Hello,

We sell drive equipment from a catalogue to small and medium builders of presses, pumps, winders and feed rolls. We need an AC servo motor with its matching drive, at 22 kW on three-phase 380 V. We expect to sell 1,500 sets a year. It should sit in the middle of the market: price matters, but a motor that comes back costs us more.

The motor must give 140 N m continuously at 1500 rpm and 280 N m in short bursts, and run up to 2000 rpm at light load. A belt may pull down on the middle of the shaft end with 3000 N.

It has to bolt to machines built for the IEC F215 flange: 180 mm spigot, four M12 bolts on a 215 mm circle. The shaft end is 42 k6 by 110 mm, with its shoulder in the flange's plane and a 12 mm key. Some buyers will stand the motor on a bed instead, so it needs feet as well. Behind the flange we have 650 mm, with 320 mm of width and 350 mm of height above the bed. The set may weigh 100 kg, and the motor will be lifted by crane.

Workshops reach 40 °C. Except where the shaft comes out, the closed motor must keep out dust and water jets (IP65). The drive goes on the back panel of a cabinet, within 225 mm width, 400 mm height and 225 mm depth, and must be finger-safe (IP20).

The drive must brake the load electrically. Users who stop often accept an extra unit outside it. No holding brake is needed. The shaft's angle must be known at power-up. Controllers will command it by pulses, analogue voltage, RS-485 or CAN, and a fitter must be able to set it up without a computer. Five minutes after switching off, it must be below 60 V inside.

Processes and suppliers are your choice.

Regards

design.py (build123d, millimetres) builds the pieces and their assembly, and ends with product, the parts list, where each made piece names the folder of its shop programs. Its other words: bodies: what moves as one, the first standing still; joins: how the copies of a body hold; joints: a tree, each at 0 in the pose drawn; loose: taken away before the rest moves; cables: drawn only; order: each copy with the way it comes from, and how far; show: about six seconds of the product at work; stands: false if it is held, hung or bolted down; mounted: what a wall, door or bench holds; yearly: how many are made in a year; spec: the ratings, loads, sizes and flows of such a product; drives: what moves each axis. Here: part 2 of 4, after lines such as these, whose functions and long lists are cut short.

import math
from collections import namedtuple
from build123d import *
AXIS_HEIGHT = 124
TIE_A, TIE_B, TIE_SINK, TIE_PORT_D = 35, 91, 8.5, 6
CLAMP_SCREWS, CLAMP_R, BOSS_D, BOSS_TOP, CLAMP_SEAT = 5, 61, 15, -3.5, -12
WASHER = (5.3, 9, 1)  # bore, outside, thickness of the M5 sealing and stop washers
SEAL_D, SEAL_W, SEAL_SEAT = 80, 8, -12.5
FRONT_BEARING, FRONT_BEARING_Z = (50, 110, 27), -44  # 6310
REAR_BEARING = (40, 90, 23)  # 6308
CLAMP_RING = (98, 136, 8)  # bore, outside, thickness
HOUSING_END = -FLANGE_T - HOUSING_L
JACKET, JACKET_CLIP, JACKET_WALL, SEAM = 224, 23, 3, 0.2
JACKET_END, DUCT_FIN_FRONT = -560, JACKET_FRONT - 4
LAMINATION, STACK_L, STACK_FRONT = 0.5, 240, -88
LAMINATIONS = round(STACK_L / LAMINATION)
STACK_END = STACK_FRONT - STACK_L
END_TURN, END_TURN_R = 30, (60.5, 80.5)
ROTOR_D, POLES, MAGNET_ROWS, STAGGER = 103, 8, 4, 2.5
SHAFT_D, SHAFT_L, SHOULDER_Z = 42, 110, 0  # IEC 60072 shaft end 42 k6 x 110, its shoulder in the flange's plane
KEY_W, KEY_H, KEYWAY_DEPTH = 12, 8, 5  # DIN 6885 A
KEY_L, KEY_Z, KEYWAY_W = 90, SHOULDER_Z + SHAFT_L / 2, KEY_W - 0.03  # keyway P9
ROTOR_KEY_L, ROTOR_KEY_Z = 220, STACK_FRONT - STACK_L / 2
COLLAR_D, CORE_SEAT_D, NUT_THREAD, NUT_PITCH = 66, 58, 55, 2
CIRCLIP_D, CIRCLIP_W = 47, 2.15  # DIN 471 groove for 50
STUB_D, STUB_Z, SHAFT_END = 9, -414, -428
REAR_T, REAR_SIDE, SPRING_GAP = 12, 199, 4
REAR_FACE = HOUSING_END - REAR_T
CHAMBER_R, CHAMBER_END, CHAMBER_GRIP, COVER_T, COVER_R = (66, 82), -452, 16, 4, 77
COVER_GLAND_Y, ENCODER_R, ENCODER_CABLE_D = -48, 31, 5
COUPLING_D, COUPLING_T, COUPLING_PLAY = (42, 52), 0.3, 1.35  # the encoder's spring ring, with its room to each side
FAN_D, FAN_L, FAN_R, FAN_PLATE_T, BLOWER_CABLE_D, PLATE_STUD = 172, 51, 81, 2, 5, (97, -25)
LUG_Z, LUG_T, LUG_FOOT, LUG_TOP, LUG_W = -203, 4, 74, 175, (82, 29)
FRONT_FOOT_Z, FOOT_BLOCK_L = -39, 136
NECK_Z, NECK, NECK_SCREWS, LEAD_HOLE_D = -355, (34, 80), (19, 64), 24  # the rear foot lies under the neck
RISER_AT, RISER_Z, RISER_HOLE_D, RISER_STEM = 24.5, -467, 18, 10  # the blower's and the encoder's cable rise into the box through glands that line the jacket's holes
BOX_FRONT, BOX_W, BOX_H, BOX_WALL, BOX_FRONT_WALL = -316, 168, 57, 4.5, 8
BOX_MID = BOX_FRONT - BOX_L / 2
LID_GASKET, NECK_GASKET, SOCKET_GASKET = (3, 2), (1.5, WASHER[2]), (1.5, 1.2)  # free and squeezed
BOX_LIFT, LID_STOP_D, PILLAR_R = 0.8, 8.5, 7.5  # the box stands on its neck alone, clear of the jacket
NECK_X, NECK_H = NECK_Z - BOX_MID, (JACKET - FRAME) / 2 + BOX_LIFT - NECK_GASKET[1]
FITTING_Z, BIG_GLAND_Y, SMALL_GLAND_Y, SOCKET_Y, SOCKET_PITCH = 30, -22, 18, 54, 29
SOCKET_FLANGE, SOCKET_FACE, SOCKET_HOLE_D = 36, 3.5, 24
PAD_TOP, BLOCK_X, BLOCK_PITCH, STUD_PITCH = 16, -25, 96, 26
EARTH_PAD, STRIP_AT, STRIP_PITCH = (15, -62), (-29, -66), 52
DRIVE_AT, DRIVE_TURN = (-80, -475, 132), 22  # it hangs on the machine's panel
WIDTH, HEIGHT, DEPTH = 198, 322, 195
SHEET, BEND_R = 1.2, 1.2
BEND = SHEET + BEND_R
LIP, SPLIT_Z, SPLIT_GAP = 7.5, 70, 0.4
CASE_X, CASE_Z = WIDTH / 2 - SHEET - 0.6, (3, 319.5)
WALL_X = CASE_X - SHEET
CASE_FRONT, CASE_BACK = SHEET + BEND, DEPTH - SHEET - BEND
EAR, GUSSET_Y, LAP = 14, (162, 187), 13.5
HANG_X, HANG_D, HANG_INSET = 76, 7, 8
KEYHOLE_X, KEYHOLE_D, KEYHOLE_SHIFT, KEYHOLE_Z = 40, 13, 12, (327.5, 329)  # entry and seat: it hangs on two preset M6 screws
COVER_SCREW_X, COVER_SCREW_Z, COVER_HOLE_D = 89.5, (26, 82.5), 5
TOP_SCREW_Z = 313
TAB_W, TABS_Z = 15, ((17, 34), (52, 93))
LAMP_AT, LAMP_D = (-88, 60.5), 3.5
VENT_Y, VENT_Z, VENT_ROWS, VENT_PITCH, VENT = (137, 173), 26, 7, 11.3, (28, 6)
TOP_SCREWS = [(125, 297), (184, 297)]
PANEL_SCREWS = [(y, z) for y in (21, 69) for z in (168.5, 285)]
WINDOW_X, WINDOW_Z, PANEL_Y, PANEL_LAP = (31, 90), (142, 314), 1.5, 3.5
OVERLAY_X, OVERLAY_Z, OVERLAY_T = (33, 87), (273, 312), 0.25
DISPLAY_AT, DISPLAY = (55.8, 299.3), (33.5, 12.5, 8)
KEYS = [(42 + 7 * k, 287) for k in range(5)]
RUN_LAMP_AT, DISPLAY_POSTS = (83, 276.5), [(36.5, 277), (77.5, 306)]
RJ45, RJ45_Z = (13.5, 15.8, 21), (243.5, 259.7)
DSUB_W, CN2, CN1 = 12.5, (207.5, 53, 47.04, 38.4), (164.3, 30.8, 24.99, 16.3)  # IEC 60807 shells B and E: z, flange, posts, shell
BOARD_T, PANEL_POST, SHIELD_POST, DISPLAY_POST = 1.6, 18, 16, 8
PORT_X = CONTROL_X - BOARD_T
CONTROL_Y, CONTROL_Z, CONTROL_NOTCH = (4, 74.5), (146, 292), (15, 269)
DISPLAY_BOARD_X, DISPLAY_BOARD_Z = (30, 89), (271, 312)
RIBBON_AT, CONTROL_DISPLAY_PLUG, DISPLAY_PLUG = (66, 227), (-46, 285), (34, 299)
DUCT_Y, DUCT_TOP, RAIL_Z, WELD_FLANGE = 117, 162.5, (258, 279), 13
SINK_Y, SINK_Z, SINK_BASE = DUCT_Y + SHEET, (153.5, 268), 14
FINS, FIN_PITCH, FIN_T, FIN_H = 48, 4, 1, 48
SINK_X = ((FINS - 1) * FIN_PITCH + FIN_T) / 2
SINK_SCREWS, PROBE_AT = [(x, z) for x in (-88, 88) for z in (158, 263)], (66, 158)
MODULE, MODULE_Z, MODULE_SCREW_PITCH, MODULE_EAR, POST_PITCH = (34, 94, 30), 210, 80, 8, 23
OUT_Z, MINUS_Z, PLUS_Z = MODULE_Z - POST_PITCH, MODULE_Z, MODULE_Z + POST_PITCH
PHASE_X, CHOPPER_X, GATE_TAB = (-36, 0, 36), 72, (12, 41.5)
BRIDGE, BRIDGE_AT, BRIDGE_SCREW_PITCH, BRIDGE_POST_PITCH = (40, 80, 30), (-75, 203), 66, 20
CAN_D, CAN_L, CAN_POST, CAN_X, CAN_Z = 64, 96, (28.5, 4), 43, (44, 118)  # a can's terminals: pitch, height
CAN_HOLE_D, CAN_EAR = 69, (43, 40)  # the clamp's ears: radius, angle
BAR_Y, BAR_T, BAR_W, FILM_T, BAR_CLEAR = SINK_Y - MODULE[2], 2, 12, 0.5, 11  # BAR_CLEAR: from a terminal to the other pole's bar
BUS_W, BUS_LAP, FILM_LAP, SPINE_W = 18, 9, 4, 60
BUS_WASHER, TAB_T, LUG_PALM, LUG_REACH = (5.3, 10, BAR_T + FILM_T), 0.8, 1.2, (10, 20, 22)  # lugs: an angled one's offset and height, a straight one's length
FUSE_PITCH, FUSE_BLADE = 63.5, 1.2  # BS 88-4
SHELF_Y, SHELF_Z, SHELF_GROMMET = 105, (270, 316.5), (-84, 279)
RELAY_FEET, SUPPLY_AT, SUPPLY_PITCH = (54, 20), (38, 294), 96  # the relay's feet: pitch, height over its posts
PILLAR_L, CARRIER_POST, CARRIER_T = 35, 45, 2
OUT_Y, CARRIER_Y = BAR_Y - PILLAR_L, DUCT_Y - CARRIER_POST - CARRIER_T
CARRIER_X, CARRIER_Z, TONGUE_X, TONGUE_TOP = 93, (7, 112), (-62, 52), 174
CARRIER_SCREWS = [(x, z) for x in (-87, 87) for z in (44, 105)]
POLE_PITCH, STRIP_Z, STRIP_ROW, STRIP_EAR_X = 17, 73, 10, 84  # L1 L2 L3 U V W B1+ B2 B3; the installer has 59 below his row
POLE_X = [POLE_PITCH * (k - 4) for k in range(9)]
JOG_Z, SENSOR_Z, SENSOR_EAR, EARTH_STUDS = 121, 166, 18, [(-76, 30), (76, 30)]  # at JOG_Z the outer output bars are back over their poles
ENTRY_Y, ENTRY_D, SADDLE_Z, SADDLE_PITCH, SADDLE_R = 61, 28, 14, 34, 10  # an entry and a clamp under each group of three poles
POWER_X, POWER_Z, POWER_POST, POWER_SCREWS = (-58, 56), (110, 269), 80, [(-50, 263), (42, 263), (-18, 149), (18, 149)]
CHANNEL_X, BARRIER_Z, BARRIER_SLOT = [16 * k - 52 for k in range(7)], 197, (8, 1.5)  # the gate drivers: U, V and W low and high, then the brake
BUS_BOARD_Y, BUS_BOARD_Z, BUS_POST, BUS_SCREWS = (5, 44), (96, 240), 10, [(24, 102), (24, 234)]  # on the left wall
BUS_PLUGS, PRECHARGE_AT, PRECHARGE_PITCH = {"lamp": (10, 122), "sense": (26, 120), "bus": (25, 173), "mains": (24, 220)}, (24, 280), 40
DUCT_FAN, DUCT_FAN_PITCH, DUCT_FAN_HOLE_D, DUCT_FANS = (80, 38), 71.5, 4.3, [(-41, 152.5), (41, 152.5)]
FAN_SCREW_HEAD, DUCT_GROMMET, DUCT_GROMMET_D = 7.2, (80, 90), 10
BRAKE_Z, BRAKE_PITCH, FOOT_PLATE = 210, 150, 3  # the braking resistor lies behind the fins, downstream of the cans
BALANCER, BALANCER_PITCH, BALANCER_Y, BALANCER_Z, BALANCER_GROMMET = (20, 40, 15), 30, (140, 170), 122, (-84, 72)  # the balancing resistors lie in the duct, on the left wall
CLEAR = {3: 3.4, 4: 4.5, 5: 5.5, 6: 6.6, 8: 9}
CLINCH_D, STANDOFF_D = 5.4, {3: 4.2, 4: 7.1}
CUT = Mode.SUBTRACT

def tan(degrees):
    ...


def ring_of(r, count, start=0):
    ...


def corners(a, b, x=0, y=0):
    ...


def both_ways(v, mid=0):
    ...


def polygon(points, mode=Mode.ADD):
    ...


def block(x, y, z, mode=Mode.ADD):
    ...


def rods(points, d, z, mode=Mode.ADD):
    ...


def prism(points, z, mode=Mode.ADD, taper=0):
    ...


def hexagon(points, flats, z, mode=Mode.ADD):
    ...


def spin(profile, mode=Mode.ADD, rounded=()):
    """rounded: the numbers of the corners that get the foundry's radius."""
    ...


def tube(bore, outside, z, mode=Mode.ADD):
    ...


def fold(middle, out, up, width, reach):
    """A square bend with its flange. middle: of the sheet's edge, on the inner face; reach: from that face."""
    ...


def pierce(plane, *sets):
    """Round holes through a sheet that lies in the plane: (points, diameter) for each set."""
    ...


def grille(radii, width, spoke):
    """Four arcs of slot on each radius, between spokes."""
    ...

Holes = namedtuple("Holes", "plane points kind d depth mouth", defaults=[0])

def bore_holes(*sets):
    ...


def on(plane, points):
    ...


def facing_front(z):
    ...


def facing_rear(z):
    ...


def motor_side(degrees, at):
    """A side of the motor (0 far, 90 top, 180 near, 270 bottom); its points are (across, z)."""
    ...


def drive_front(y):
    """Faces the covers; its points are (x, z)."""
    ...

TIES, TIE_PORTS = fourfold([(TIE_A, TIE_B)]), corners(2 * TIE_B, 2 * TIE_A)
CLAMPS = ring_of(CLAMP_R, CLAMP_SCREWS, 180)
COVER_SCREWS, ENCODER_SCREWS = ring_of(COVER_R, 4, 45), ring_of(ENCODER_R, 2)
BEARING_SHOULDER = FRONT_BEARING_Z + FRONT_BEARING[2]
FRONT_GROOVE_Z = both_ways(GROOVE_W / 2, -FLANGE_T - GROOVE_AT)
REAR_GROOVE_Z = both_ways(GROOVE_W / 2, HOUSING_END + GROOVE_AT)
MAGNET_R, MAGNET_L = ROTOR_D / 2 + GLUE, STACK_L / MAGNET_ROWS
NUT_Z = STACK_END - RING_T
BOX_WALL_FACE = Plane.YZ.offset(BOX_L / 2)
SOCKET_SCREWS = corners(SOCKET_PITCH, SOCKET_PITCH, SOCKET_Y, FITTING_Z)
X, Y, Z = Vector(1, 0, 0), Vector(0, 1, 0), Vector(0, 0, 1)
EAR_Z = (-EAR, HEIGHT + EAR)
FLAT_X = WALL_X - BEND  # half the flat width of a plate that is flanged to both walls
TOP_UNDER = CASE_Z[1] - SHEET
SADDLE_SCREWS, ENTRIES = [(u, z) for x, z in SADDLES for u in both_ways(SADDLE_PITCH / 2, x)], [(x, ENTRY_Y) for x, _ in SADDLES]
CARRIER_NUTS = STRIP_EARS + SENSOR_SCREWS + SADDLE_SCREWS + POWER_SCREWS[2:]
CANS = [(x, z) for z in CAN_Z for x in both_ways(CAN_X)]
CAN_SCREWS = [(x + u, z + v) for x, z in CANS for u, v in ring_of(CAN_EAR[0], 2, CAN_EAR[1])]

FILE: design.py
BRIDGE_AC = [(BRIDGE_AT[0] - BRIDGE_POST_PITCH / 2, BRIDGE_AT[1] + k * BRIDGE_POST_PITCH) for k in (-1, 0, 1)]
BRIDGE_MINUS, BRIDGE_PLUS = [(BRIDGE_AT[0] + BRIDGE_POST_PITCH / 2, z) for z in both_ways(BRIDGE_POST_PITCH, BRIDGE_AT[1])]
RELAY_IN, RELAY_OUT = [(x, BRIDGE_PLUS[1] + FUSE_PITCH) for x in (BRIDGE_PLUS[0], PHASE_X[0])]  # the fuse spans from the rectifier to the relay
RELAY_AT = ((RELAY_IN[0] + RELAY_OUT[0]) / 2, RELAY_IN[1])
SHELF_SCREWS = [(x, RELAY_AT[1] + RELAY_FEET[1]) for x in both_ways(RELAY_FEET[0] / 2, RELAY_AT[0])] + [(x, SUPPLY_AT[1]) for x in both_ways(SUPPLY_PITCH / 2, SUPPLY_AT[0])]
BRAKE_STUDS = [(x, BRAKE_Z) for x in both_ways(BRAKE_PITCH / 2)]
DUCT_FAN_SCREWS = [p for x, y in DUCT_FANS for p in corners(DUCT_FAN_PITCH, DUCT_FAN_PITCH, x, y)]
WALL_SCREWS = BUS_SCREWS + [(PRECHARGE_AT[0], z) for z in both_ways(PRECHARGE_PITCH / 2, PRECHARGE_AT[1])]
BALANCER_SCREWS = [(y, z) for y in BALANCER_Y for z in both_ways(BALANCER_PITCH / 2, BALANCER_Z)]


def span(pair):
    return pair[1] - pair[0]


def middle(pair):
    return sum(pair) / 2


def side_blank(hand):
    """A side wall (hand 1 right, -1 left) with its gussets, rear flange, cover tabs and air slots."""
    with BuildPart() as side:
        with BuildSketch(Plane.YZ.offset(hand * WALL_X)):
            Polygon((CASE_FRONT, CASE_Z[0]), (GUSSET_Y[0], CASE_Z[0]), (GUSSET_Y[1], EAR_Z[0]), (CASE_BACK, EAR_Z[0]),
                    (CASE_BACK, EAR_Z[1]), (GUSSET_Y[1], EAR_Z[1]), (GUSSET_Y[0], CASE_Z[1]), (CASE_FRONT, CASE_Z[1]), align=None)
            with Locations(*[(y, VENT_Z + k * VENT_PITCH) for y in VENT_Y for k in range(VENT_ROWS)]):
                RectangleRounded(*VENT, 2, mode=CUT)
        extrude(amount=hand * SHEET)
        fold((hand * WALL_X, CASE_BACK, middle(EAR_Z)), Y, -hand * X, span(EAR_Z), LAP - SHEET)
        for tab in TABS_Z:
            fold((hand * WALL_X, CASE_FRONT, middle(tab)), -Y, -hand * X, span(tab), TAB_W - SHEET)
        pierce(drive_front(SHEET), ([(hand * COVER_SCREW_X, z) for z in COVER_SCREW_Z], CLINCH_D))
    return side.part


def make_right_side():
    with BuildPart() as side:
        add(side_blank(1))
        pierce(Plane.YZ.offset(WALL_X), (TOP_SCREWS + PANEL_SCREWS, CLEAR[4]))
    return side.part


def make_left_side():
    with BuildPart() as side:
        add(side_blank(-1))
        pierce(Plane.YZ.offset(-WALL_X), (TOP_SCREWS + WALL_SCREWS + BALANCER_SCREWS, CLEAR[4]))
        pierce(drive_front(SHEET), ([LAMP_AT], 5))
    return side.part


def make_back_plate():
    with BuildPart() as plate:
        with BuildSketch(drive_front(DEPTH)):
            with Locations((0, middle(EAR_Z))):
                RectangleRounded(2 * WALL_X, span(EAR_Z), 2)
            with Locations(*[(x, EAR_Z[1] - HANG_INSET) for x in both_ways(HANG_X)]):  # for M6
                Circle(HANG_D / 2, mode=CUT)
            with Locations(*[(x, EAR_Z[0]) for x in both_ways(HANG_X)]):
                SlotCenterToCenter(2 * HANG_INSET, HANG_D, rotation=90, mode=CUT)
            entry, seat = KEYHOLE_Z
            for x in both_ways(KEYHOLE_X):  # it is hung on, pushed aside, and drops onto the screws
                with Locations((x - KEYHOLE_SHIFT, entry)):
                    Circle(KEYHOLE_D / 2, mode=CUT)
                with Locations((x - KEYHOLE_SHIFT / 2, entry)):
                    SlotCenterToCenter(KEYHOLE_SHIFT, HANG_D, mode=CUT)
                with Locations((x, middle(KEYHOLE_Z))):
                    SlotCenterToCenter(seat - entry, HANG_D, rotation=90, mode=CUT)
        extrude(amount=SHEET)
        pierce(drive_front(DEPTH), (BRAKE_STUDS, 4))
    return plate.part


def cross_strip(y, z, flanges_z):
    """A plate from wall to wall, with a welding flange toward the front at each end."""
    block(both_ways(FLAT_X), (y, y + SHEET), z)
    for hand in (-1, 1):
        fold((hand * FLAT_X, y, middle(flanges_z)), hand * X, -Y, span(flanges_z), WELD_FLANGE)


def make_duct_plate():
    with BuildPart() as plate:
        cross_strip(DUCT_Y, (CASE_Z[0] + SHEET, DUCT_TOP), (20, DUCT_TOP))
        pierce(drive_front(DUCT_Y), (CANS, CAN_HOLE_D), (CAN_SCREWS + CARRIER_SCREWS, CLINCH_D), ([*SINK_SCREWS[::2], PROBE_AT], CLEAR[4]), ([DUCT_GROMMET, BALANCER_GROMMET], DUCT_GROMMET_D))
    return plate.part


def make_top_rail():
    with BuildPart() as rail:
        cross_strip(DUCT_Y, RAIL_Z, RAIL_Z)
        pierce(drive_front(DUCT_Y), (SINK_SCREWS[1::2] + POWER_SCREWS[:2], CLEAR[4]))
        with BuildSketch(drive_front(SINK_Y)):  # the fans draw the circuit space's air through these
            with Locations((0, middle((SINK_Z[1], RAIL_Z[1])))):
                with GridLocations(26, 0, 6, 1):
                    SlotOverall(20, 4)
        extrude(amount=SHEET, mode=CUT)
    return rail.part


def make_shelf():  # carries the relay and the auxiliary supply
    with BuildPart() as shelf:
        cross_strip(SHELF_Y, SHELF_Z, (RAIL_Z[1] + 8, SHELF_Z[1]))
        pierce(drive_front(SHELF_Y), (SHELF_SCREWS, CLINCH_D), ([SHELF_GROMMET], DUCT_GROMMET_D))
    return shelf.part


def make_bottom_plate():
    y = (CASE_FRONT, CASE_BACK)
    with BuildPart() as plate:
        with BuildSketch(Plane.XY.offset(CASE_Z[0])):
            with Locations((0, middle(y))):
                Rectangle(2 * FLAT_X, span(y))
            with Locations(*[(0, row) for row in (25, *VENT_Y)]):  # air inlets of the circuit space and the duct
                with GridLocations(9, 0, 19, 1):
                    SlotOverall(24, 5, rotation=90, mode=CUT)
        extrude(amount=SHEET)
        for hand in (-1, 1):
            fold((hand * FLAT_X, middle(y), CASE_Z[0] + SHEET), hand * X, Z, span(y), WELD_FLANGE - 1)
        pierce(Plane.XY.offset(CASE_Z[0]), (ENTRIES, ENTRY_D))
    return plate.part


def make_terminal_carrier():  # carries the strip, the cable clamps, the earth studs and the current sensors
    (low, high), (left, right) = CARRIER_Z, TONGUE_X
    with BuildPart() as carrier:
        with BuildSketch() as outline:
            polygon([(-CARRIER_X, low), (CARRIER_X, low), (CARRIER_X, high), (right, high), (right, TONGUE_TOP), (left, TONGUE_TOP), (left, high), (-CARRIER_X, high)])
            fillet(outline.vertices(), 3)
        extrude(amount=CARRIER_T)
        for points, d in ((CARRIER_NUTS, CLINCH_D), (CARRIER_SCREWS, CLEAR[4]), (EARTH_STUDS, 5)):
            rods(points, d, (0, CARRIER_T), CUT)
    return carrier.part


TOP_TAB_HOLE = Holes(drive_front(SHEET), [(0, TOP_SCREW_Z)], "drill", CLINCH_D, SHEET + 1)
FAN_HOLES = Holes(facing_front(CASE_Z[1]), DUCT_FAN_SCREWS, "sink", CLEAR[5], SHEET + 1, FAN_SCREW_HEAD)  # flush, so the mounting screws pass over them


def make_top_plate():
    flange_y = (115, CASE_BACK)
    with BuildPart() as plate:
        with BuildSketch(Plane.XY.offset(TOP_UNDER)):
            edge = [(WALL_X - 0.2, CASE_FRONT), (WALL_X - 0.2, flange_y[0] - 2), (FLAT_X - 1, flange_y[0] - 2), (FLAT_X - 1, flange_y[0]), (FLAT_X, flange_y[0]),
                    (FLAT_X, CASE_BACK), (FLAT_X - 1, CASE_BACK), (FLAT_X - 1, CASE_BACK + 1)]
            polygon(edge + [(-x, y) for x, y in edge[::-1]])
            with Locations(*DUCT_FANS):
                add(grille(range(17, 39, 6), 4, 3), mode=CUT)
        extrude(amount=SHEET)
        for hand in (-1, 1):
            fold((hand * FLAT_X, middle(flange_y), TOP_UNDER), hand * X, -Z, span(flange_y), 29)
            pierce(Plane.YZ.offset(hand * WALL_X), (TOP_SCREWS, CLINCH_D))
        fold((0, CASE_FRONT, TOP_UNDER), -Y, -Z, 40, 13)
        bore_holes(TOP_TAB_HOLE, FAN_HOLES)
    return plate.part


def cover_blank(seam_z, edge_z):
    """A cover from the seam to its lipped edge, with a lip down each side."""
    way = math.copysign(1, edge_z - seam_z)
    half, z = WIDTH / 2 - BEND, sorted((seam_z + way * SPLIT_GAP / 2, edge_z - way * BEND))
    block(both_ways(half), (0, SHEET), z)
    fold((0, SHEET, edge_z - way * BEND), way * Z, Y, 2 * half - 1, LIP - SHEET)
    for hand in (-1, 1):
        fold((hand * half, SHEET, middle(z)), hand * X, Y, span(z), LIP - SHEET)


FRONT_COVER_SCREWS = [(0, TOP_SCREW_Z), *[(x, COVER_SCREW_Z[1]) for x in both_ways(COVER_SCREW_X)]]
TERMINAL_COVER_SCREWS = [(x, COVER_SCREW_Z[0]) for x in both_ways(COVER_SCREW_X)]


def make_front_cover():
    with BuildPart() as cover:
        cover_blank(SPLIT_Z, HEIGHT)
        with BuildSketch(drive_front(SHEET)):
            with Locations((middle(WINDOW_X), middle(WINDOW_Z))):
                RectangleRounded(span(WINDOW_X), span(WINDOW_Z), 1.5)
        extrude(amount=SHEET, mode=CUT)
        pierce(drive_front(0), (FRONT_COVER_SCREWS, COVER_HOLE_D))
    return cover.part


def make_terminal_cover():
    with BuildPart() as cover:
        cover_blank(SPLIT_Z, 0)
        pierce(drive_front(0), (TERMINAL_COVER_SCREWS, COVER_HOLE_D), ([LAMP_AT], LAMP_D))
    return cover.part


def panel_openings(play):
    with BuildSketch(mode=Mode.PRIVATE) as openings:
        with Locations(DISPLAY_AT):
            Rectangle(DISPLAY[0] + 2 * play, DISPLAY[1] + 2 * play)
        with Locations(*KEYS):
            Circle(1.8 + play)
        with Locations(RUN_LAMP_AT):
            Circle(0.8 + play)
    return openings.sketch


def make_control_panel():
    z = (WINDOW_Z[0] - PANEL_LAP, WINDOW_Z[1] + PANEL_LAP)
    with BuildPart() as panel:
        block((WINDOW_X[0] - PANEL_LAP, FLAT_X), (PANEL_Y, PANEL_Y + SHEET), z)
        with BuildSketch(drive_front(PANEL_Y + SHEET)):
            add(panel_openings(0.5))
            with Locations((PORT_X - RJ45[0] / 2, middle(RJ45_Z))):
                Rectangle(RJ45[0] + 0.8, span(RJ45_Z) + RJ45[1] + 0.8)
            for at, length, *_ in (CN2, CN1):
                with Locations((PORT_X - DSUB_W / 2, at)):
                    Rectangle(DSUB_W + 1, length)
        extrude(amount=SHEET, mode=CUT)
        fold((FLAT_X, PANEL_Y + SHEET, 226), X, Y, 136, CONTROL_Y[1])
        pierce(Plane.YZ.offset(WALL_X), (PANEL_SCREWS, STANDOFF_D[4]))
        pierce(drive_front(PANEL_Y), (DISPLAY_POSTS, STANDOFF_D[3]))
    return panel.part


def make_overlay():
    with BuildPart() as overlay:
        with BuildSketch():
            with Locations((middle(OVERLAY_X), middle(OVERLAY_Z))):
                RectangleRounded(span(OVERLAY_X), span(OVERLAY_Z), 1)
            add(panel_openings(0.2), mode=CUT)
        extrude(amount=OVERLAY_T)
    return overlay.part


def make_shield_plate():
    with BuildPart() as plate:
        with BuildSketch():
            with Locations((middle((CONTROL_NOTCH[0], CONTROL_Y[1])), middle(CONTROL_Z))):
                RectangleRounded(CONTROL_Y[1] - CONTROL_NOTCH[0], span(CONTROL_Z), 3)
            with Locations(RIBBON_AT):
                RectangleRounded(11, 46, 2, mode=CUT)
        extrude(amount=SHEET)
        pierce(Plane.XY, (PANEL_SCREWS, CLEAR[4]))
    return plate.part


# ---------------------------------------------------------------- drive: heat sink, bars and boards
MODULE_X = (*PHASE_X, CHOPPER_X)
MODULE_SCREWS = [(x, z) for x in MODULE_X for z in both_ways(MODULE_SCREW_PITCH / 2, MODULE_Z)] + [(BRIDGE_AT[0], z) for z in both_ways(BRIDGE_SCREW_PITCH / 2, BRIDGE_AT[1])]
SINK_HOLES = [Holes(drive_front(0), MODULE_SCREWS, "tap", 5, 9.5, 5.6), Holes(drive_front(0), SINK_SCREWS + POWER_SCREWS[:2] + [PROBE_AT], "tap", 4, 9.5, 4.6)]


def make_heat_sink():  # 0.5 m2 of fins: 500 W warm it by 35 K
    with BuildPart() as sink:
        block(both_ways(SINK_X), (0, SINK_BASE), SINK_Z)
        with Locations((0, SINK_BASE + FIN_H / 2, middle(SINK_Z))):
            with GridLocations(FIN_PITCH, 0, FINS, 1):
                Box(FIN_T, FIN_H, span(SINK_Z))
        bore_holes(*SINK_HOLES)
    return sink.part


def bar(outline, holes, *openings, thickness=BAR_T):
    """openings: (points, width, length upright) of the slots and holes that clear another pole's terminals."""
    with BuildPart() as strip:
        with BuildSketch() as face:
            polygon(outline)
            fillet(face.vertices(), 2)
            for points, width, length in ((holes, CLEAR[5], CLEAR[5]), *openings):
                with Locations(*points):
                    if points:
                        SlotOverall(length, width, rotation=90, mode=CUT) if length > width else Circle(width / 2, mode=CUT)
        extrude(amount=thickness)
    return strip.part


def rail_screws(z):
    return [(x, z) for x in MODULE_X]


# The plus and middle bars lie on the terminals. The minus bar lies on a film over them and reaches its terminals through washers: some 35 nH with the cans.
CAN_MINUS, CAN_MID, CAN_PLUS = ([(x, z) for z in zs for x in both_ways(CAN_X)] for zs in (
    [CAN_Z[0] - CAN_POST[0] / 2], [CAN_Z[0] + CAN_POST[0] / 2, CAN_Z[1] - CAN_POST[0] / 2], [CAN_Z[1] + CAN_POST[0] / 2]))
CAN_BAR_X, RAIL_X = CAN_X + BUS_LAP, (PHASE_X[0] - BUS_LAP, CHOPPER_X + BUS_LAP)
WEB_X, WEB_FOOT = (PHASE_X[0] + BAR_CLEAR, CHOPPER_X - BAR_CLEAR), CAN_PLUS[0][1] + BUS_LAP + FILM_LAP + 1
ARM_Z = both_ways(BAR_W / 2, BRIDGE_MINUS[1] - 17)


def make_plus_bar():
    (left, right), (start, end), (foot, shoulder), (low, high) = WEB_X, RAIL_X, both_ways(BUS_LAP, CAN_PLUS[0][1]), both_ways(BUS_W / 2, PLUS_Z)
    (t0, t1), tip = both_ways(5, RELAY_OUT[0]), RELAY_OUT[1] + 7  # the tongue passes between the gate tabs
    outline = [(-CAN_BAR_X, foot), (right, foot), (right, low), (end, low), (end, high), (t1, high), (t1, tip), (t0, tip), (t0, low), (left, low), (left, shoulder), (-CAN_BAR_X, shoulder)]
    return bar(outline, [*CAN_PLUS, *rail_screws(PLUS_Z), RELAY_OUT], ([(x, middle((OUT_Z, MINUS_Z))) for x in PHASE_X[1:]], 2 * BAR_CLEAR, POST_PITCH + 2 * BAR_CLEAR))


def make_middle_bar():
    return bar(rectangle(both_ways(CAN_BAR_X), (CAN_MID[0][1] - BUS_LAP, CAN_MID[-1][1] + BUS_LAP)), CAN_MID)


def make_minus_bar():
    (left, right), (start, end), (foot, shoulder), (low, high) = WEB_X, RAIL_X, both_ways(BUS_LAP, CAN_MINUS[0][1]), both_ways(BUS_W / 2, MINUS_Z)
    (a0, a1), tip, spine = both_ways(BAR_W / 2, BRIDGE_MINUS[0]), BRIDGE_MINUS[1] + 7, SPINE_W / 2
    outline = [(-CAN_BAR_X, foot), (CAN_BAR_X, foot), (CAN_BAR_X, shoulder), (spine, shoulder), (spine, WEB_FOOT), (right, WEB_FOOT), (right, low), (end, low), (end, high), (start, high), (start, low),
               (left, low), (left, ARM_Z[1]), (a1, ARM_Z[1]), (a1, tip), (a0, tip), (a0, ARM_Z[0]), (-spine, ARM_Z[0]), (-spine, shoulder), (-CAN_BAR_X, shoulder)]
    return bar(outline, [*CAN_MINUS, *rail_screws(MINUS_Z), BRIDGE_MINUS], ([(x, OUT_Z) for x in PHASE_X[1:]], 2 * BAR_CLEAR, 0))


def make_bus_film():
    left, right, spine = WEB_X[0] - FILM_LAP, WEB_X[1] + FILM_LAP, SPINE_W / 2 + FILM_LAP
    foot, step, arm, top = CAN_MID[0][1] - BUS_LAP - FILM_LAP, WEB_FOOT - FILM_LAP, ARM_Z[1] + FILM_LAP, MINUS_Z + BUS_W / 2 + 2 * FILM_LAP
    outline = [(-spine, foot), (spine, foot), (spine, step), (right, step), (right, top), (left, top), (left, arm), (-spine, arm)]
    return bar(outline, [], ([(x, OUT_Z) for x in PHASE_X[1:]], 13, 0), ([(x, MINUS_Z) for x in PHASE_X[1:]], BUS_WASHER[1] + 0.4, 0), thickness=FILM_T)


def phase_bar(k):
    """From the pillar on the module's output down to its pole, with a jog at 45 degrees."""
    top, pole, half = PHASE_X[k], POLE_X[3 + k], BAR_W / 2
    slant, high = math.copysign(half * tan(22.5), pole - top), JOG_Z + abs(pole - top)
    edge = lambda s: [(pole + s * half, STRIP_Z + STRIP_ROW - 7), *[(pole + s * half, JOG_Z + s * slant), (top + s * half, high + s * slant)] * (pole != top), (top + s * half, OUT_Z + 7)]
    return bar(edge(1) + edge(-1)[::-1], [(top, OUT_Z), (pole, STRIP_Z + STRIP_ROW)])


def make_u_bar():
    return phase_bar(0)


def make_v_bar():
    return phase_bar(1)


def make_w_bar():
    return phase_bar(2)


LINK_SCREWS = [(x, STRIP_Z - STRIP_ROW) for x in POLE_X[7:]]


def make_brake_link():  # joins B2 to B3 round the barrier
    (a0, a1), (b0, b1), z = both_ways(BAR_W / 2, POLE_X[7]), both_ways(BAR_W / 2, POLE_X[8]), STRIP_Z - STRIP_ROW
    return bar([(a0, z - 18), (b1, z - 18), (b1, z + 7), (b0, z + 7), (b0, z - 11), (a1, z - 11), (a1, z + 7), (a0, z + 7)], LINK_SCREWS)


def rectangle(x, y):
    return [(x[0], y[0]), (x[1], y[0]), (x[1], y[1]), (x[0], y[1])]


# outline, screw holes, their diameter; the control board's x runs toward the front
CONTROL_BOARD = ([(-CONTROL_Y[1], CONTROL_Z[0]), (-CONTROL_Y[0], CONTROL_Z[0]), (-CONTROL_Y[0], CONTROL_NOTCH[1]), (-CONTROL_NOTCH[0] + 2, CONTROL_NOTCH[1]),
                  (-CONTROL_NOTCH[0], CONTROL_NOTCH[1] + 2), (-CONTROL_NOTCH[0], CONTROL_Z[1]), (-CONTROL_Y[1], CONTROL_Z[1])], [(-y, z) for y, z in PANEL_SCREWS], 4.3)
DISPLAY_BOARD = (rectangle(DISPLAY_BOARD_X, DISPLAY_BOARD_Z), DISPLAY_POSTS, 3.2)
POWER_BOARD = (rectangle(POWER_X, POWER_Z), POWER_SCREWS, 4.3)
CAPACITOR_BOARD = (rectangle(BUS_BOARD_Y, BUS_BOARD_Z), BUS_SCREWS, 4.3)


PORT_PINS_X, PORT_FIXING_D = -CONTROL_Y[0] - 4.94, 3.2


def bare_board(outline, holes, d, *larger_holes):
    with BuildPart() as board:
        prism(outline, (0, BOARD_T))
        for points, size in ((holes, d), *larger_holes):
            rods(points, size, (0, BOARD_T), CUT)
    return board.part


def make_control_board():
    return bare_board(*CONTROL_BOARD, ([(PORT_PINS_X, z) for at, _, posts, _ in (CN1, CN2) for z in both_ways(posts / 2, at)], PORT_FIXING_D))


def make_display_board():
    return bare_board(*DISPLAY_BOARD)


def make_power_board():
    with BuildPart() as board:
        add(bare_board(*POWER_BOARD))
        with BuildSketch():  # they lengthen the creepage under each gate driver
            with Locations(*[(x, BARRIER_Z) for x in CHANNEL_X]):
                SlotOverall(*BARRIER_SLOT)
        extrude(amount=BOARD_T, mode=CUT)
    return board.part


def make_capacitor_board():
    return bare_board(*CAPACITOR_BOARD)


# ---------------------------------------------------------------- bought: fasteners
CAP_HEAD = {3: (5.5, 2.5), 4: (7, 3), 5: (8.5, 4), 6: (10, 5), 8: (13, 6)}  # ISO 4762: head, key
PAN_HEAD = {3: (5.6, 2.4), 4: (8, 3.1), 5: (9.5, 3.7)}  # ISO 7045: head, height

def make_screw(name):
    standard, size = name.split(" M")
    d, length = map(int, size.split("x"))
    lead = min(0.12 * d, 0.6)
    shank = [(0, -length), (d / 2 - lead, -length), (d / 2, lead - length)]
    with BuildPart() as screw:
        if standard == "ISO4762":
            head, key = CAP_HEAD[d]
            spin([*shank, (d / 2, 0), (head / 2, 0), (head / 2, 0.9 * d), (head / 2 - 0.09 * d, d), (0, d)])
            hexagon([(0, 0)], key, (0.45 * d, d), CUT)
        elif standard == "ISO10642":
            spin([*shank, (d / 2, -0.62 * d), (1.12 * d, 0), (0, 0)])
            hexagon([(0, 0)], 5, (-0.44 * d, 0), CUT)
        else:
            head, height = PAN_HEAD[d]
            spin([*shank, (d / 2, 0), (head / 2, 0), (head / 2, 0.45 * height), (0.44 * head, 0.78 * height), (0.3 * head, height), (0, height)])
            for a, b in ((0.27 * head, 0.06 * head), (0.06 * head, 0.27 * head)):
                block(both_ways(a), both_ways(b), (0.4 * height, height), CUT)
    return screw.part


def make_nut(d, flats, height):
    with BuildPart() as nut:
        hexagon([(0, 0)], flats, (0, height))
        spin([(d / 2, 0), (flats / 2, 0), (0.6 * flats, 0.08 * flats), (0.6 * flats, height - 0.08 * flats), (flats / 2, height), (d / 2, height)], Mode.INTERSECT)
    return nut.part


def make_square_nut():
    with BuildPart() as nut:
        block((-5, 5), (-5, 5), (-5, 0))
        rods([(0, 0)], 6, (-5, 0), CUT)
    return nut.part


def make_turned(profile):
    with BuildPart() as part:
        spin(profile)
    return part.part


def make_clinch_nut():
    return make_turned([(2, -0.9), (CLINCH_D / 2, -0.9), (CLINCH_D / 2, 0), (3.95, 0), (3.95, 2), (2, 2)])


def make_spacer(length, d=4, flats=7):
    """Hexagon spacer, male below and female above."""
    with BuildPart() as spacer:
        hexagon([(0, 0)], flats, (0, length))
        spin([(0, -8), (d / 2 - 0.5, -8), (d / 2, -7.5), (d / 2, 0), (0, 0)])
        rods([(0, 0)], d, (length - 9, length), CUT)
    return spacer.part


def make_stud(d, length):
    return make_turned([(0, 0), (d / 2, 0), (d / 2, length - 0.12 * d), (0.38 * d, length), (0, length)])


def make_fan_screw():
    with BuildPart() as screw:
        spin([(0, -12), (2, -12), (2.5, -11.5), (2.5, 2.5 - FAN_SCREW_HEAD / 2), (FAN_SCREW_HEAD / 2, 0), (0, 0)])
        for a, b in ((2, 0.45), (0.45, 2)):
            block(both_ways(a), both_ways(b), (-2, 0), CUT)
    return screw.part


def make_key(length):
    with BuildPart() as key:
        with BuildSketch():
            SlotOverall(length, KEY_W, rotation=90)
        extrude(amount=KEY_H)
        chamfer(key.edges().group_by(Axis.Z)[-1], 0.4)
    return key.part


def make_circlip():
    with BuildPart() as clip:
        with BuildSketch():
            with Locations((0, 0.8)):
                Circle(CIRCLIP_D / 2 + 4.3)
            with Locations(*[(x, -CIRCLIP_D / 2 - 3.5) for x in (-4.5, 4.5)]):
                Circle(3.3)
                Circle(1.25, mode=CUT)
            Circle(CIRCLIP_D / 2, mode=CUT)
            with Locations((0, -CIRCLIP_D / 2)):
                Rectangle(3, 20, mode=CUT)
        extrude(amount=2)
    return clip.part


def make_lock_nut():
    with BuildPart() as nut:
        spin([(NUT_THREAD / 2, 0), (37.5, 0), (37.5, 7), (33.5, 11), (NUT_THREAD / 2, 11)])
        with PolarLocations(37.5, 4):
            Box(6, 7, 24, mode=CUT)
    return nut.part


def make_wave_spring():
    """Bowed between the bearing's outer ring and the floor of its seat."""
    with BuildPart() as spring:
        with BuildSketch(Plane.XZ):
            crest = [(-45 + 15 * k, (SPRING_GAP - 0.8) * (k % 2)) for k in range(7)]
            wave = [(x + u, z) for x, z in crest for u in (-1.5, 1.5)]
            polygon(wave + [(x, z + 0.8) for x, z in wave[::-1]])
        extrude(amount=50, both=True)
        tube(79, REAR_BEARING[1] - 0.6, (-1, SPRING_GAP + 1), Mode.INTERSECT)
    return spring.part


def make_o_ring(mean_d, cord):
    with BuildPart() as ring:
        Torus(mean_d / 2, cord / 2)
    return ring.part


def make_bush(hole, length):
    """Lines a cable's hole; its collar lies on z = 0."""
    r = hole / 2
    return make_turned([(r - 1, -length), (r - 0.4, -length), (r, 1 - length), (r, 0), (r + 0.8, 0), (r + 0.8, 1), (r - 0.3, 1), (r - 1, 0)])


# ---------------------------------------------------------------- bought: motor units
def race_radius(bearing):
    return bearing[0] / 2 + 0.16 * (bearing[1] - bearing[0])


def raceway(r, width):
    return [(r, width / 2 - 6), (r - 3, width / 2 - 3), (r - 3, width / 2 + 3), (r, width / 2 + 6)]


def make_inner_ring(bearing):
    r, w, race = bearing[0] / 2, bearing[2], race_radius(bearing)
    return make_turned([(r + 1, 0), (race, 0), *raceway(race, w), (race, w), (r + 1, w), (r, w - 1), (r, 1)])


def make_outer_ring(bearing):
    """With its balls and seals."""
    r, w, race = bearing[1] / 2, bearing[2], race_radius(bearing) + 0.03
    return make_turned([(race, 1), (r - 7, 1), (r - 7, 0), (r - 1, 0), (r, 1), (r, w - 1), (r - 1, w), (r - 7, w), (r - 7, w - 1), (race, w - 1), *raceway(race, w)[::-1]])


def make_shaft_seal():
    r, lip = SEAL_D / 2, FRONT_BEARING[0] / 2
    return make_turned([(r, 0), (r, SEAL_W), (lip + 1, SEAL_W), (lip + 2, 5), (lip - 0.3, 3), (lip + 1.5, 1), (lip + 5, 1), (lip + 5, SEAL_W - 2.5), (r - 3, SEAL_W - 2.5), (r - 3, 0)])


ENCODER_HUB = (REAR_FACE - STUB_Z, REAR_FACE - SHAFT_END)


def make_encoder():
    """It rides on the shaft by its own bearings; only the spring ring ties it to the shield."""
    ring_top = COUPLING_PLAY + COUPLING_T
    with BuildPart() as encoder:
        rods([(0, 0)], 48, (ring_top + COUPLING_PLAY, 32))
        rods([(0, y) for y in both_ways(sum(COUPLING_D) / 4 - 1)], 3, (ring_top, ring_top + COUPLING_PLAY))
        block((-8, 8), (-30, -20), (20, 29))
        spin([(0, 0), (11, 0), (11, 5), (7.05, 5), (7.05, 19.8), (20.5, 19.8), (20.5, 21.2), (7.05, 21.2), (7.05, 32), (0, 32)], CUT)
    return encoder.part


def make_encoder_coupling():
    """Fast to the encoder at two points and to the shield at two between them: stiff in turning, soft along the shaft."""
    step = COUPLING_D[1] / 2 + 1
    with BuildPart() as coupling:
        tube(*COUPLING_D, (COUPLING_PLAY, COUPLING_PLAY + COUPLING_T))
        for way in (-1, 1):
            block((way * (step - 4), way * step), (-5, 5), (COUPLING_PLAY, COUPLING_PLAY + COUPLING_T))
            block((way * (step - COUPLING_T), way * step), (-5, 5), (0, COUPLING_PLAY))
            block((way * step, way * (ENCODER_R + 5)), (-5, 5), (0, COUPLING_T))
        rods(ENCODER_SCREWS, CLEAR[3], (0, COUPLING_T), CUT)
    return coupling.part


def make_encoder_disc():
    mouth, floor = ENCODER_HUB
    return make_turned([(STUB_D / 2, mouth), (7, mouth), (7, 20), (20, 20), (20, 21), (7, 21), (7, 28), (4, 28), (4, floor + 4), (2.2, floor + 4), (2.2, floor), (STUB_D / 2, floor)])


def make_fan(size, length, throat, hub, holes, square):
    """An axial fan, standing on the face that is screwed down: a square one has plain holes, a round one M4."""
    with BuildPart() as fan:
        if square:
            with BuildSketch():
                RectangleRounded(size, size, 4)
            extrude(amount=length)
        else:
            rods([(0, 0)], size, (0, length))
            tube(throat + 6, size + 1, (10, length - 5), CUT)
            block((-11, 11), (-size / 2 + 1, -throat / 2 - 1), (length, length + 14))  # its socket, with the cable's keyed plug
        rods([(0, 0)], throat, (0, length), CUT)
        rods([(0, 0)], hub, (1, length))
        with Locations((0, 0, length - 1.5)):
            with PolarLocations((hub + throat) / 4, 4, 45):
                Box((throat - hub) / 2 + 2, 4, 3)
        with Locations((0, 0, length / 2 - 1)):
            with PolarLocations((hub + throat) / 4 - 4, 5):
                Box((throat - hub) / 2, 0.6 * hub, 1.5, rotation=(40, 0, 0))
        rods(holes, DUCT_FAN_HOLE_D if square else 4, (0, length if square else 10), CUT)
    return fan.part


def make_gland(thread, flats, length, bore, plugged, stem=8):
    with BuildPart() as gland:
        rods([(0, 0)], thread, (-stem, 0.55 * length))
        hexagon([(0, 0)], flats, (0, 0.17 * length))
        hexagon([(0, 0)], flats - 1, (0.45 * length, 0.75 * length))
        spin([(0, 0.35 * length), (flats / 2 - 0.6, 0.35 * length), (flats / 2 - 0.6, 0.82 * length), (flats / 2 - 2, 0.94 * length), (bore / 2 + 2, length), (0, length)])
        rods([(0, 0)], bore, (-stem, length), CUT)
        if plugged:  # until the installer's cable goes in
            rods([(0, 0)], bore, (0, length / 2))
    return gland.part


def make_encoder_socket():
    with BuildPart() as socket:
        with BuildSketch(Plane.XY.offset(SOCKET_GASKET[1])):
            RectangleRounded(SOCKET_FLANGE, SOCKET_FLANGE, 3.5)
        extrude(amount=SOCKET_FACE - SOCKET_GASKET[1])
        spin([(0, -10), (11.5, -10), (11.5, SOCKET_GASKET[1]), (14, SOCKET_GASKET[1]), (14, 22), (12, 22), (12, 10), (0, 10)])
        rods(ring_of(8, 10) + ring_of(3.5, 5), 1.5, (10, 19))
        rods(corners(SOCKET_PITCH, SOCKET_PITCH), CLEAR[3], (0, SOCKET_FACE), CUT)
    return socket.part


def make_socket_gasket():
    with BuildPart() as gasket:
        with BuildSketch():
            RectangleRounded(SOCKET_FLANGE, SOCKET_FLANGE, 3.5)
        extrude(amount=SOCKET_GASKET[0])
        rods([(0, 0)], SOCKET_HOLE_D, (0, SOCKET_GASKET[0]), CUT)
        rods(corners(SOCKET_PITCH, SOCKET_PITCH), CLEAR[3], (0, SOCKET_GASKET[0]), CUT)
    return gasket.part


def make_socket_cap():
    return make_turned([(14, 10), (17, 10), (18, 11), (18, 25), (17, 26), (14.5, 26), (14, 25), (0, 25), (0, 22), (14, 22)])


STUDS = [(0, k * STUD_PITCH) for k in (-1, 0, 1)]


def make_stud_block():
    with BuildPart() as terminal:
        block((-9, 9), both_ways(BLOCK_PITCH / 2 + 7), (0, 8))
        block((-15, 15), both_ways(1.5 * STUD_PITCH), (0, 14))
        for y in both_ways(STUD_PITCH / 2):
            block((-15, 15), both_ways(1.2, y), (14, 30))
        rods(STUDS, 6, (14, 30))
        rods([(0, y) for y in both_ways(BLOCK_PITCH / 2)], CLEAR[5], (0, 8), CUT)
    return terminal.part


def make_fan_strip():
    with BuildPart() as strip:
        block(both_ways(STRIP_PITCH / 2 + 6), (-7, 7), (0, 8))
        block((-20, 20), (-9, 9), (0, 18))
        rods([(12 * k, 0) for k in (-1, 0, 1)], 5, (14, 18), CUT)
        rods([(x, 0) for x in both_ways(STRIP_PITCH / 2)], CLEAR[5], (0, 8), CUT)
    return strip.part


def make_jacket_plug():
    r = RISER_HOLE_D / 2
    return make_turned([(0, 0), (r - 1.2, 0), (r - 1.2, -6), (r - 0.5, -6), (r + 0.4, -JACKET_WALL - 0.5), (r, -JACKET_WALL), (r, 0), (r + 1.5, 0), (r + 1, 1.2), (0, 1.2)])


def make_brick(size, pitch=0, posts=()):
    """A potted unit that stands on z = 0, with terminal posts (x, y, z) along x. Its two holes lie along y: M4 under its body, or plain in feet beyond it."""
    with BuildPart() as unit:
        block(both_ways(size[0] / 2), both_ways(size[1] / 2), (0, size[2]))
        chamfer(unit.edges().group_by(Axis.Z)[-1], min(size) / 12)
        with Locations(*posts or [(0, 0, size[2] / 2)]):
            Cylinder(min(size) / 7, min(size) / 4, rotation=(0, 90, 0))
        if pitch > size[1]:
            block((-7, 7), both_ways(pitch / 2 + 5), (0, FOOT_PLATE))
            rods([(0, y) for y in both_ways(pitch / 2)], CLEAR[4], (0, FOOT_PLATE), CUT)
        elif pitch:
            rods([(0, y) for y in both_ways(pitch / 2)], 4, (0, 9), CUT)
    return unit.part


# ---------------------------------------------------------------- bought: drive units
MODULE_POSTS = [(0, k * POST_PITCH) for k in (-1, 0, 1)]
BRIDGE_POSTS = [(x - BRIDGE_AT[0], z - BRIDGE_AT[1]) for x, z in (*BRIDGE_AC, BRIDGE_MINUS, BRIDGE_PLUS)]
STRIP_POSTS, STRIP_H = [(x, y) for y in (STRIP_ROW, -STRIP_ROW) for x in POLE_X], CARRIER_Y - OUT_Y
RELAY_POSTS, RELAY_STEP = [(x - RELAY_AT[0], 0) for x, _ in (RELAY_IN, RELAY_OUT)], SHELF_Y - BAR_Y
CAN_POSTS = [(0, y) for y in both_ways(CAN_POST[0] / 2)]
SUPPLY_POSTS = (-36, 26, 36)  # the 24 V plug, then minus and plus of the bus


def make_module(size, pitch, posts, hands=()):
    """hands: the sides on which it has a pair of gate and emitter tabs."""
    width, length, height = size
    with BuildPart() as module:
        block(both_ways(width / 2), both_ways(length / 2), (0, height - 5))
        for way in (-1, 1):
            block((-6, 6), (way * (pitch / 2 - 5.5), way * length), (MODULE_EAR, height), CUT)
        for x, y in posts:
            block(both_ways(5.5 if x else 6.5, x), both_ways(6, y), (height - 5, height))
        for x in [x for hand in hands for x in both_ways(2, hand * GATE_TAB[0])]:
            block(both_ways(0.4, x), both_ways(1.5, GATE_TAB[1]), (height - 5, height))
        rods(posts, 5, (height - 12, height), CUT)
        rods([(0, y) for y in both_ways(pitch / 2)], 6.4, (0, MODULE_EAR), CUT)
    return module.part


def make_terminal_strip():
    with BuildPart() as strip:
        block(both_ways(STRIP_EAR_X + 6), (-7, 7), (0, 4))
        block(both_ways(4.5 * POLE_PITCH + 1), (-19, 19), (0, STRIP_H))
        with Locations((0, 0, STRIP_H + 5)):
            with GridLocations(POLE_PITCH, 0, 10, 1):
                Box(2, 38, 10)
        rods(STRIP_POSTS, 5, (STRIP_H - 12, STRIP_H), CUT)
        rods([(x, 0) for x in both_ways(STRIP_EAR_X)], CLEAR[4], (0, 4), CUT)
    return strip.part


def make_lug(angled):
    """A tubular lug for 10 mm2 and M5, which points along y."""
    offset_, height, length = LUG_REACH
    with BuildPart() as lug:
        rods([(0, 0)], 10, (0, LUG_PALM))
        block((-5, 5), (0, offset_ + 2), (0, LUG_PALM))
        if angled:
            rods([(0, offset_)], 8.4, (LUG_PALM, height))
            rods([(0, offset_)], 6.1, (height - 10, height), CUT)
        else:
            with Locations((0, length, 4.3)):
                Cylinder(4.2, length - offset_, rotation=(90, 0, 0), align=(Align.CENTER, Align.CENTER, Align.MIN))
                Cylinder(3.05, 10, rotation=(90, 0, 0), align=(Align.CENTER, Align.CENTER, Align.MIN), mode=CUT)
        rods([(0, 0)], 5.3, (0, LUG_PALM), CUT)
    return lug.part


def make_saddle():
    rise = CARRIER_Y - ENTRY_Y
    with BuildPart() as saddle:
        block(both_ways(SADDLE_PITCH / 2 + 5), (-5, 5), (0, SHEET))
        for r, mode in ((SADDLE_R + SHEET, Mode.ADD), (SADDLE_R, CUT)):
            with BuildSketch(Plane.XZ):
                SlotCenterToCenter(2 * rise, 2 * r, rotation=90)
                Rectangle(3 * r, 3 * r, align=(Align.CENTER, Align.MIN), mode=Mode.INTERSECT)
            extrude(amount=5, both=True, mode=mode)
        rods([(x, 0) for x in both_ways(SADDLE_PITCH / 2)], CLEAR[4], (0, SHEET), CUT)
    return saddle.part


def make_fuse():
    with BuildPart() as fuse:
        block((-6.3, 6.3), both_ways(FUSE_PITCH / 2 + 6.5), (0, FUSE_BLADE))
        with Locations((0, 0, 9.7)):
            Cylinder(9.5, 40, rotation=(90, 0, 0))
        rods([(0, y) for y in both_ways(FUSE_PITCH / 2)], CLEAR[5], (0, FUSE_BLADE), CUT)
    return fuse.part


def make_relay():
    pitch, at = RELAY_FEET
    with BuildPart() as relay:
        block((-22, 22), (-8, at), (0, RELAY_STEP))
        block((-22, 22), both_ways(9.5, at), (0, 45))
        block(both_ways(pitch / 2 + 5), both_ways(7, at), (0, FOOT_PLATE))
        rods(RELAY_POSTS, 5, (RELAY_STEP - 12, RELAY_STEP), CUT)
        rods([(x, at) for x in both_ways(pitch / 2)], CLEAR[4], (0, FOOT_PLATE), CUT)
    return relay.part


def make_snubber():
    posts = [(0, y) for y in both_ways(POST_PITCH / 2)]
    with BuildPart() as snubber:
        block((6.5, 21.5), (-21, 21), (TAB_T, 27))
        chamfer(snubber.edges().group_by(Axis.Z)[-1], 1)
        for _, y in posts:
            block((-5, 10), both_ways(5, y), (0, TAB_T))
        rods(posts, CLEAR[5], (0, TAB_T), CUT)
    return snubber.part


def make_sink_probe():
    with BuildPart() as probe:
        hexagon([(0, 0)], 7, (0, 3))
        spin([(0, -7), (1.5, -7), (2, -6.5), (2, 3), (2.5, 3), (2.5, 6), (0, 6)])
    return probe.part


def make_can():
    """Its terminals lie on z = 0."""
    r, top = CAN_D / 2, CAN_POST[1]
    with BuildPart() as can:
        spin([(0, top), (r, top), (r, top + 4), (r - 1, top + 5), (r - 1, top + 6), (r, top + 7), (r, top + CAN_L - 1), (r - 1, top + CAN_L), (0, top + CAN_L)])
        rods(CAN_POSTS, 13, (0, top))
        rods(CAN_POSTS, 5, (0, 10), CUT)
    return can.part


def make_can_clamp():
    """Its collar lines the hole in the duct plate; the lug holds the screw that draws it shut."""
    r, angle = CAN_EAR
    with BuildPart() as clamp:
        with BuildSketch():
            SlotOverall(2 * r + 11, 11, rotation=angle)
        extrude(amount=4)
        rods([(0, 0)], CAN_HOLE_D + 4, (0, 12))
        spin([(0, -6), (CAN_HOLE_D / 2 - 0.7, -6), (CAN_HOLE_D / 2 - 0.1, -5), (CAN_HOLE_D / 2 - 0.1, 0), (0, 0)])
        with Locations((0, 0, 8)):
            with PolarLocations(CAN_HOLE_D / 2 + 4, 1, angle + 90):
                Box(8, 12, 8)
        rods([(0, 0)], CAN_D, (-6, 12), CUT)
        rods(ring_of(r, 2, angle), CLEAR[4], (0, 4), CUT)
    return clamp.part


def make_current_sensor():
    reach = STRIP_H + BAR_T / 2
    with BuildPart() as sensor:
        block((-12, 12), (-8, 8), (0, reach + 9))
        block((-SENSOR_EAR - 5, 0), (-5, 5), (0, 4))
        block((-7, 7), (-8, 8), both_ways(2, reach), CUT)
        rods([(-SENSOR_EAR, 0)], CLEAR[4], (0, 4), CUT)
    return sensor.part


def make_grommet(hole, bore):
    r = hole / 2
    inner = [(bore / 2, SHEET + 1.5), (bore / 2, -1.5)] if bore else [(r - 3, SHEET + 1.5), (r - 3, -0.7), (0, -0.7), (0, -1.5)]
    return make_turned([(r + 1.5, -1.5), (r + 1.5, 0), (r, 0), (r, SHEET), (r + 1.5, SHEET), (r + 0.5, SHEET + 1.5), *inner])


def make_charge_lamp():
    return make_turned([(0, 0), (2.45, 0), (2.45, SHEET), (3.2, SHEET), (3.2, 9), (0, 9)])


def make_rj45():
    """Its mouth is at z = 0 and its latch toward +x."""
    with BuildPart() as jack:
        block(both_ways(RJ45[0] / 2), both_ways(RJ45[1] / 2), (-RJ45[2], 0))
        mouth = [(-4.5, 5.9), (2.5, 5.9), (2.5, 3.2), (4.3, 3.2), (4.3, 2), (6, 2)]
        prism(mouth + [(x, -y) for x, y in mouth[::-1]], (0, -14), CUT)
    return jack.part


def d_shape(shell, inset):
    with BuildSketch(mode=Mode.PRIVATE) as outline:
        half, wide = 3.95 - inset, shell / 2 - inset + 0.4
        polygon([(-half, -wide), (half, 2 * half * tan(10) - wide), (half, wide - 2 * half * tan(10)), (-half, wide)])
        fillet(outline.vertices(), 2.5 - inset)
    return outline.sketch


def make_dsub_shell(port):
    _, length, posts, shell = port
    with BuildPart() as metal:
        block(both_ways(DSUB_W / 2), both_ways(length / 2 - 0.2), (-1, 0))
        extrude(d_shape(shell, 0), amount=6)
        hexagon([(0, y) for y in both_ways(posts / 2)], 4.75, (0, 5))
        rods([(0, y) for y in both_ways(posts / 2)], 2.8, (0.5, 5), CUT)
        extrude(d_shape(shell, 0.5), amount=7, both=True, mode=CUT)
    return metal.part


def make_dsub_insert(port, counts):
    with BuildPart() as insert:
        extrude(Pos(0, 0, -1) * d_shape(port[3], 0.5), amount=7.1)
        block(both_ways(DSUB_W / 2), both_ways(port[1] / 2 - 0.2), (-14, -1))
        with BuildSketch(Plane.XY.offset(6.1)):
            for row, count in zip((-2, 0, 2), counts):
                with Locations((row, 0.55 * (1 if row else -1) * (count == counts[0]))):
                    with GridLocations(0, 2.29, 1, count):
                        Rectangle(1, 1)
        extrude(amount=-4, mode=CUT)
    return insert.part


def make_display():
    with BuildPart() as display:
        block(both_ways(DISPLAY[0] / 2), both_ways(DISPLAY[1] / 2), (0, DISPLAY[2]))
        with BuildSketch(Plane.XY.offset(DISPLAY[2])):
            for digit in range(-2, 3):
                with Locations(*[(6.5 * digit + y / 8, y) for y in (-4, 0, 4)]):
                    Rectangle(2.8, 0.8)
                with Locations(*[(6.5 * digit + x + y / 8, y) for x in (-2, 2) for y in (-2, 2)]):
                    Rectangle(0.8, 3, rotation=-7)
                with Locations((6.5 * digit + 2.6, -4.2)):
                    Circle(0.4)
        extrude(amount=-0.25, mode=CUT)
    return display.part


def make_key_switch():
    with BuildPart() as switch:
        block((-3, 3), (-3, 3), (0, 3.6))
        spin([(0, 3.6), (1.75, 3.6), (1.6, 9.2), (1.2, 9.7), (0, 9.7)])
    return switch.part


def make_run_lamp():
    return make_turned([(0, 0), (2, 0), (2, 6), (0.9, 6), (0.9, 8.2), (0, 8.2)])


# ---------------------------------------------------------------- where each copy lies
MOTOR = Plane((0, 0, AXIS_HEIGHT), x_dir=Y, z_dir=X).location
BOX = Pos(BOX_MID, 0, AXIS_HEIGHT + JACKET / 2 + BOX_LIFT)
DRIVE = Pos(DRIVE_AT) * Rot(0, 0, DRIVE_TURN)
OVER = Rot(0, 180, 0)
COVER_Z, PLATE_Z = CHAMBER_END, JACKET_END - FAN_PLATE_T
LID_Z, NECK_SEAT = BOX_H + LID_GASKET[1], -NECK_H - NECK_GASKET[1]
LUG_PLANES = [Plane((hand * JACKET / 2, 0, LUG_Z), x_dir=-hand * Z, z_dir=hand * X) for hand in (-1, 1)]
FEET = [Pos(x, 0, 0) * Rot(0, 0, 90) for x in (FRONT_FOOT_Z, NECK_Z)]
RIGHT_WALL, LEFT_WALL = Plane.YZ.offset(WALL_X), Plane.YZ.offset(-WALL_X)
PANEL_BOARD_Y, POWER_Y = PANEL_Y + DISPLAY_POST, DUCT_Y - POWER_POST
SHIELD_X = PORT_X - SHIELD_POST
ORIGIN = [(0, 0)]
QUARTER = Rot(0, 0, -90)
PLUS_FACE, MINUS_FACE = BAR_Y - BAR_T, BAR_Y - 2 * BAR_T - FILM_T
BUS_BOARD_WALL = LEFT_WALL.offset(BUS_POST)
OUTPUTS, INNER_ROW, OUTER_ROW = rail_screws(OUT_Z), *([(x, STRIP_Z + way * STRIP_ROW) for x in POLE_X] for way in (1, -1))
SNUBBER_SCREWS = rail_screws(MINUS_Z)[:3] + rail_screws(PLUS_Z)[:3]
MINUS_SCREWS = [(CHOPPER_X, MINUS_Z), *CAN_MINUS, BRIDGE_MINUS]


def lay(frame, plane, points=ORIGIN, turn=Location()):
    return [frame * spot * turn for spot in on(plane, points)]


def along_shaft(*zs, turn=Location()):
    return [MOTOR * Pos(0, 0, z) * turn for z in zs]


def front(y, points=ORIGIN, turn=Location()):
    return lay(DRIVE, drive_front(y), points, turn)


def sunk(gasket):
    """A gasket is drawn at its free thickness, this far into each of its faces."""
    return (gasket[0] - gasket[1]) / 2


def row_stagger(row):
    return STAGGER / 2 * (1 if row < MAGNET_ROWS / 2 else -1)


HALF = LAMINATIONS // 2
places = {
    **dict.fromkeys(["Housing", "Front shield", "Rear shield", "Front shaft", "Rear shaft"], [MOTOR]),
    **dict.fromkeys(["Right air cover", "Left air cover"], [MOTOR, MOTOR * Rot(0, 0, 180)]),
    "Stator lamination": along_shaft(*[STACK_FRONT - LAMINATION * (k + 1) for k in range(LAMINATIONS)]),
    "Winding": along_shaft(STACK_END),
    "Thermistor": lay(MOTOR, facing_rear(STACK_END - END_TURN), [(24, 65)]),
    "Rotor lamination": along_shaft(*[STACK_FRONT - LAMINATION * (k + 1) for k in range(HALF)]) + along_shaft(*[STACK_FRONT - LAMINATION * k for k in range(HALF, LAMINATIONS)], turn=OVER),
    "Magnet": [MOTOR * Pos(0, 0, STACK_FRONT - (row + 0.5) * MAGNET_L) * Rot(0, 0, 360 * k / POLES + row_stagger(row)) for row in range(MAGNET_ROWS) for k in range(POLES)],
    "Magnet band": along_shaft(STACK_END),
    "Balance ring": along_shaft(STACK_FRONT, NUT_Z),
    "Lock nut": along_shaft(NUT_Z, turn=OVER),
    "Rotor key": lay(MOTOR, motor_side(90, CORE_SEAT_D / 2 - KEYWAY_DEPTH), [(0, ROTOR_KEY_Z)]),
    "Shaft key": lay(MOTOR, motor_side(90, SHAFT_D / 2 - KEYWAY_DEPTH), [(0, KEY_Z)]),
    "Shaft sleeve": along_shaft(SHOULDER_Z),
    **dict.fromkeys(["Front bearing inner", "Front bearing outer"], along_shaft(FRONT_BEARING_Z)),
    **dict.fromkeys(["Rear bearing inner", "Rear bearing outer"], along_shaft(HOUSING_END)),
    "Circlip": along_shaft(BEARING_SHOULDER),
    "Clamp ring": along_shaft(FRONT_BEARING_Z - CLAMP_RING[2]),
    "Sealing washer": lay(MOTOR, facing_front(CLAMP_SEAT), CLAMPS),
    "Clamp screw": lay(MOTOR, facing_front(CLAMP_SEAT + WASHER[2]), CLAMPS),
    "Shaft seal": along_shaft(SEAL_SEAT),
    "O-ring": along_shaft(middle(FRONT_GROOVE_Z), middle(REAR_GROOVE_Z)),
    "Wave spring": along_shaft(HOUSING_END - SPRING_GAP),
    "Shield screw": lay(MOTOR, facing_front(-TIE_SINK), TIES) + lay(MOTOR, facing_rear(REAR_FACE), TIES),
    **dict.fromkeys(["Encoder", "Encoder coupling", "Encoder disc"], along_shaft(REAR_FACE, turn=OVER)),
    "Encoder hub screw": along_shaft(SHAFT_END - 4, turn=OVER),
    "Small screw": lay(MOTOR, facing_rear(REAR_FACE - COUPLING_T), ENCODER_SCREWS) + lay(BOX, BOX_WALL_FACE.offset(SOCKET_FACE), SOCKET_SCREWS),
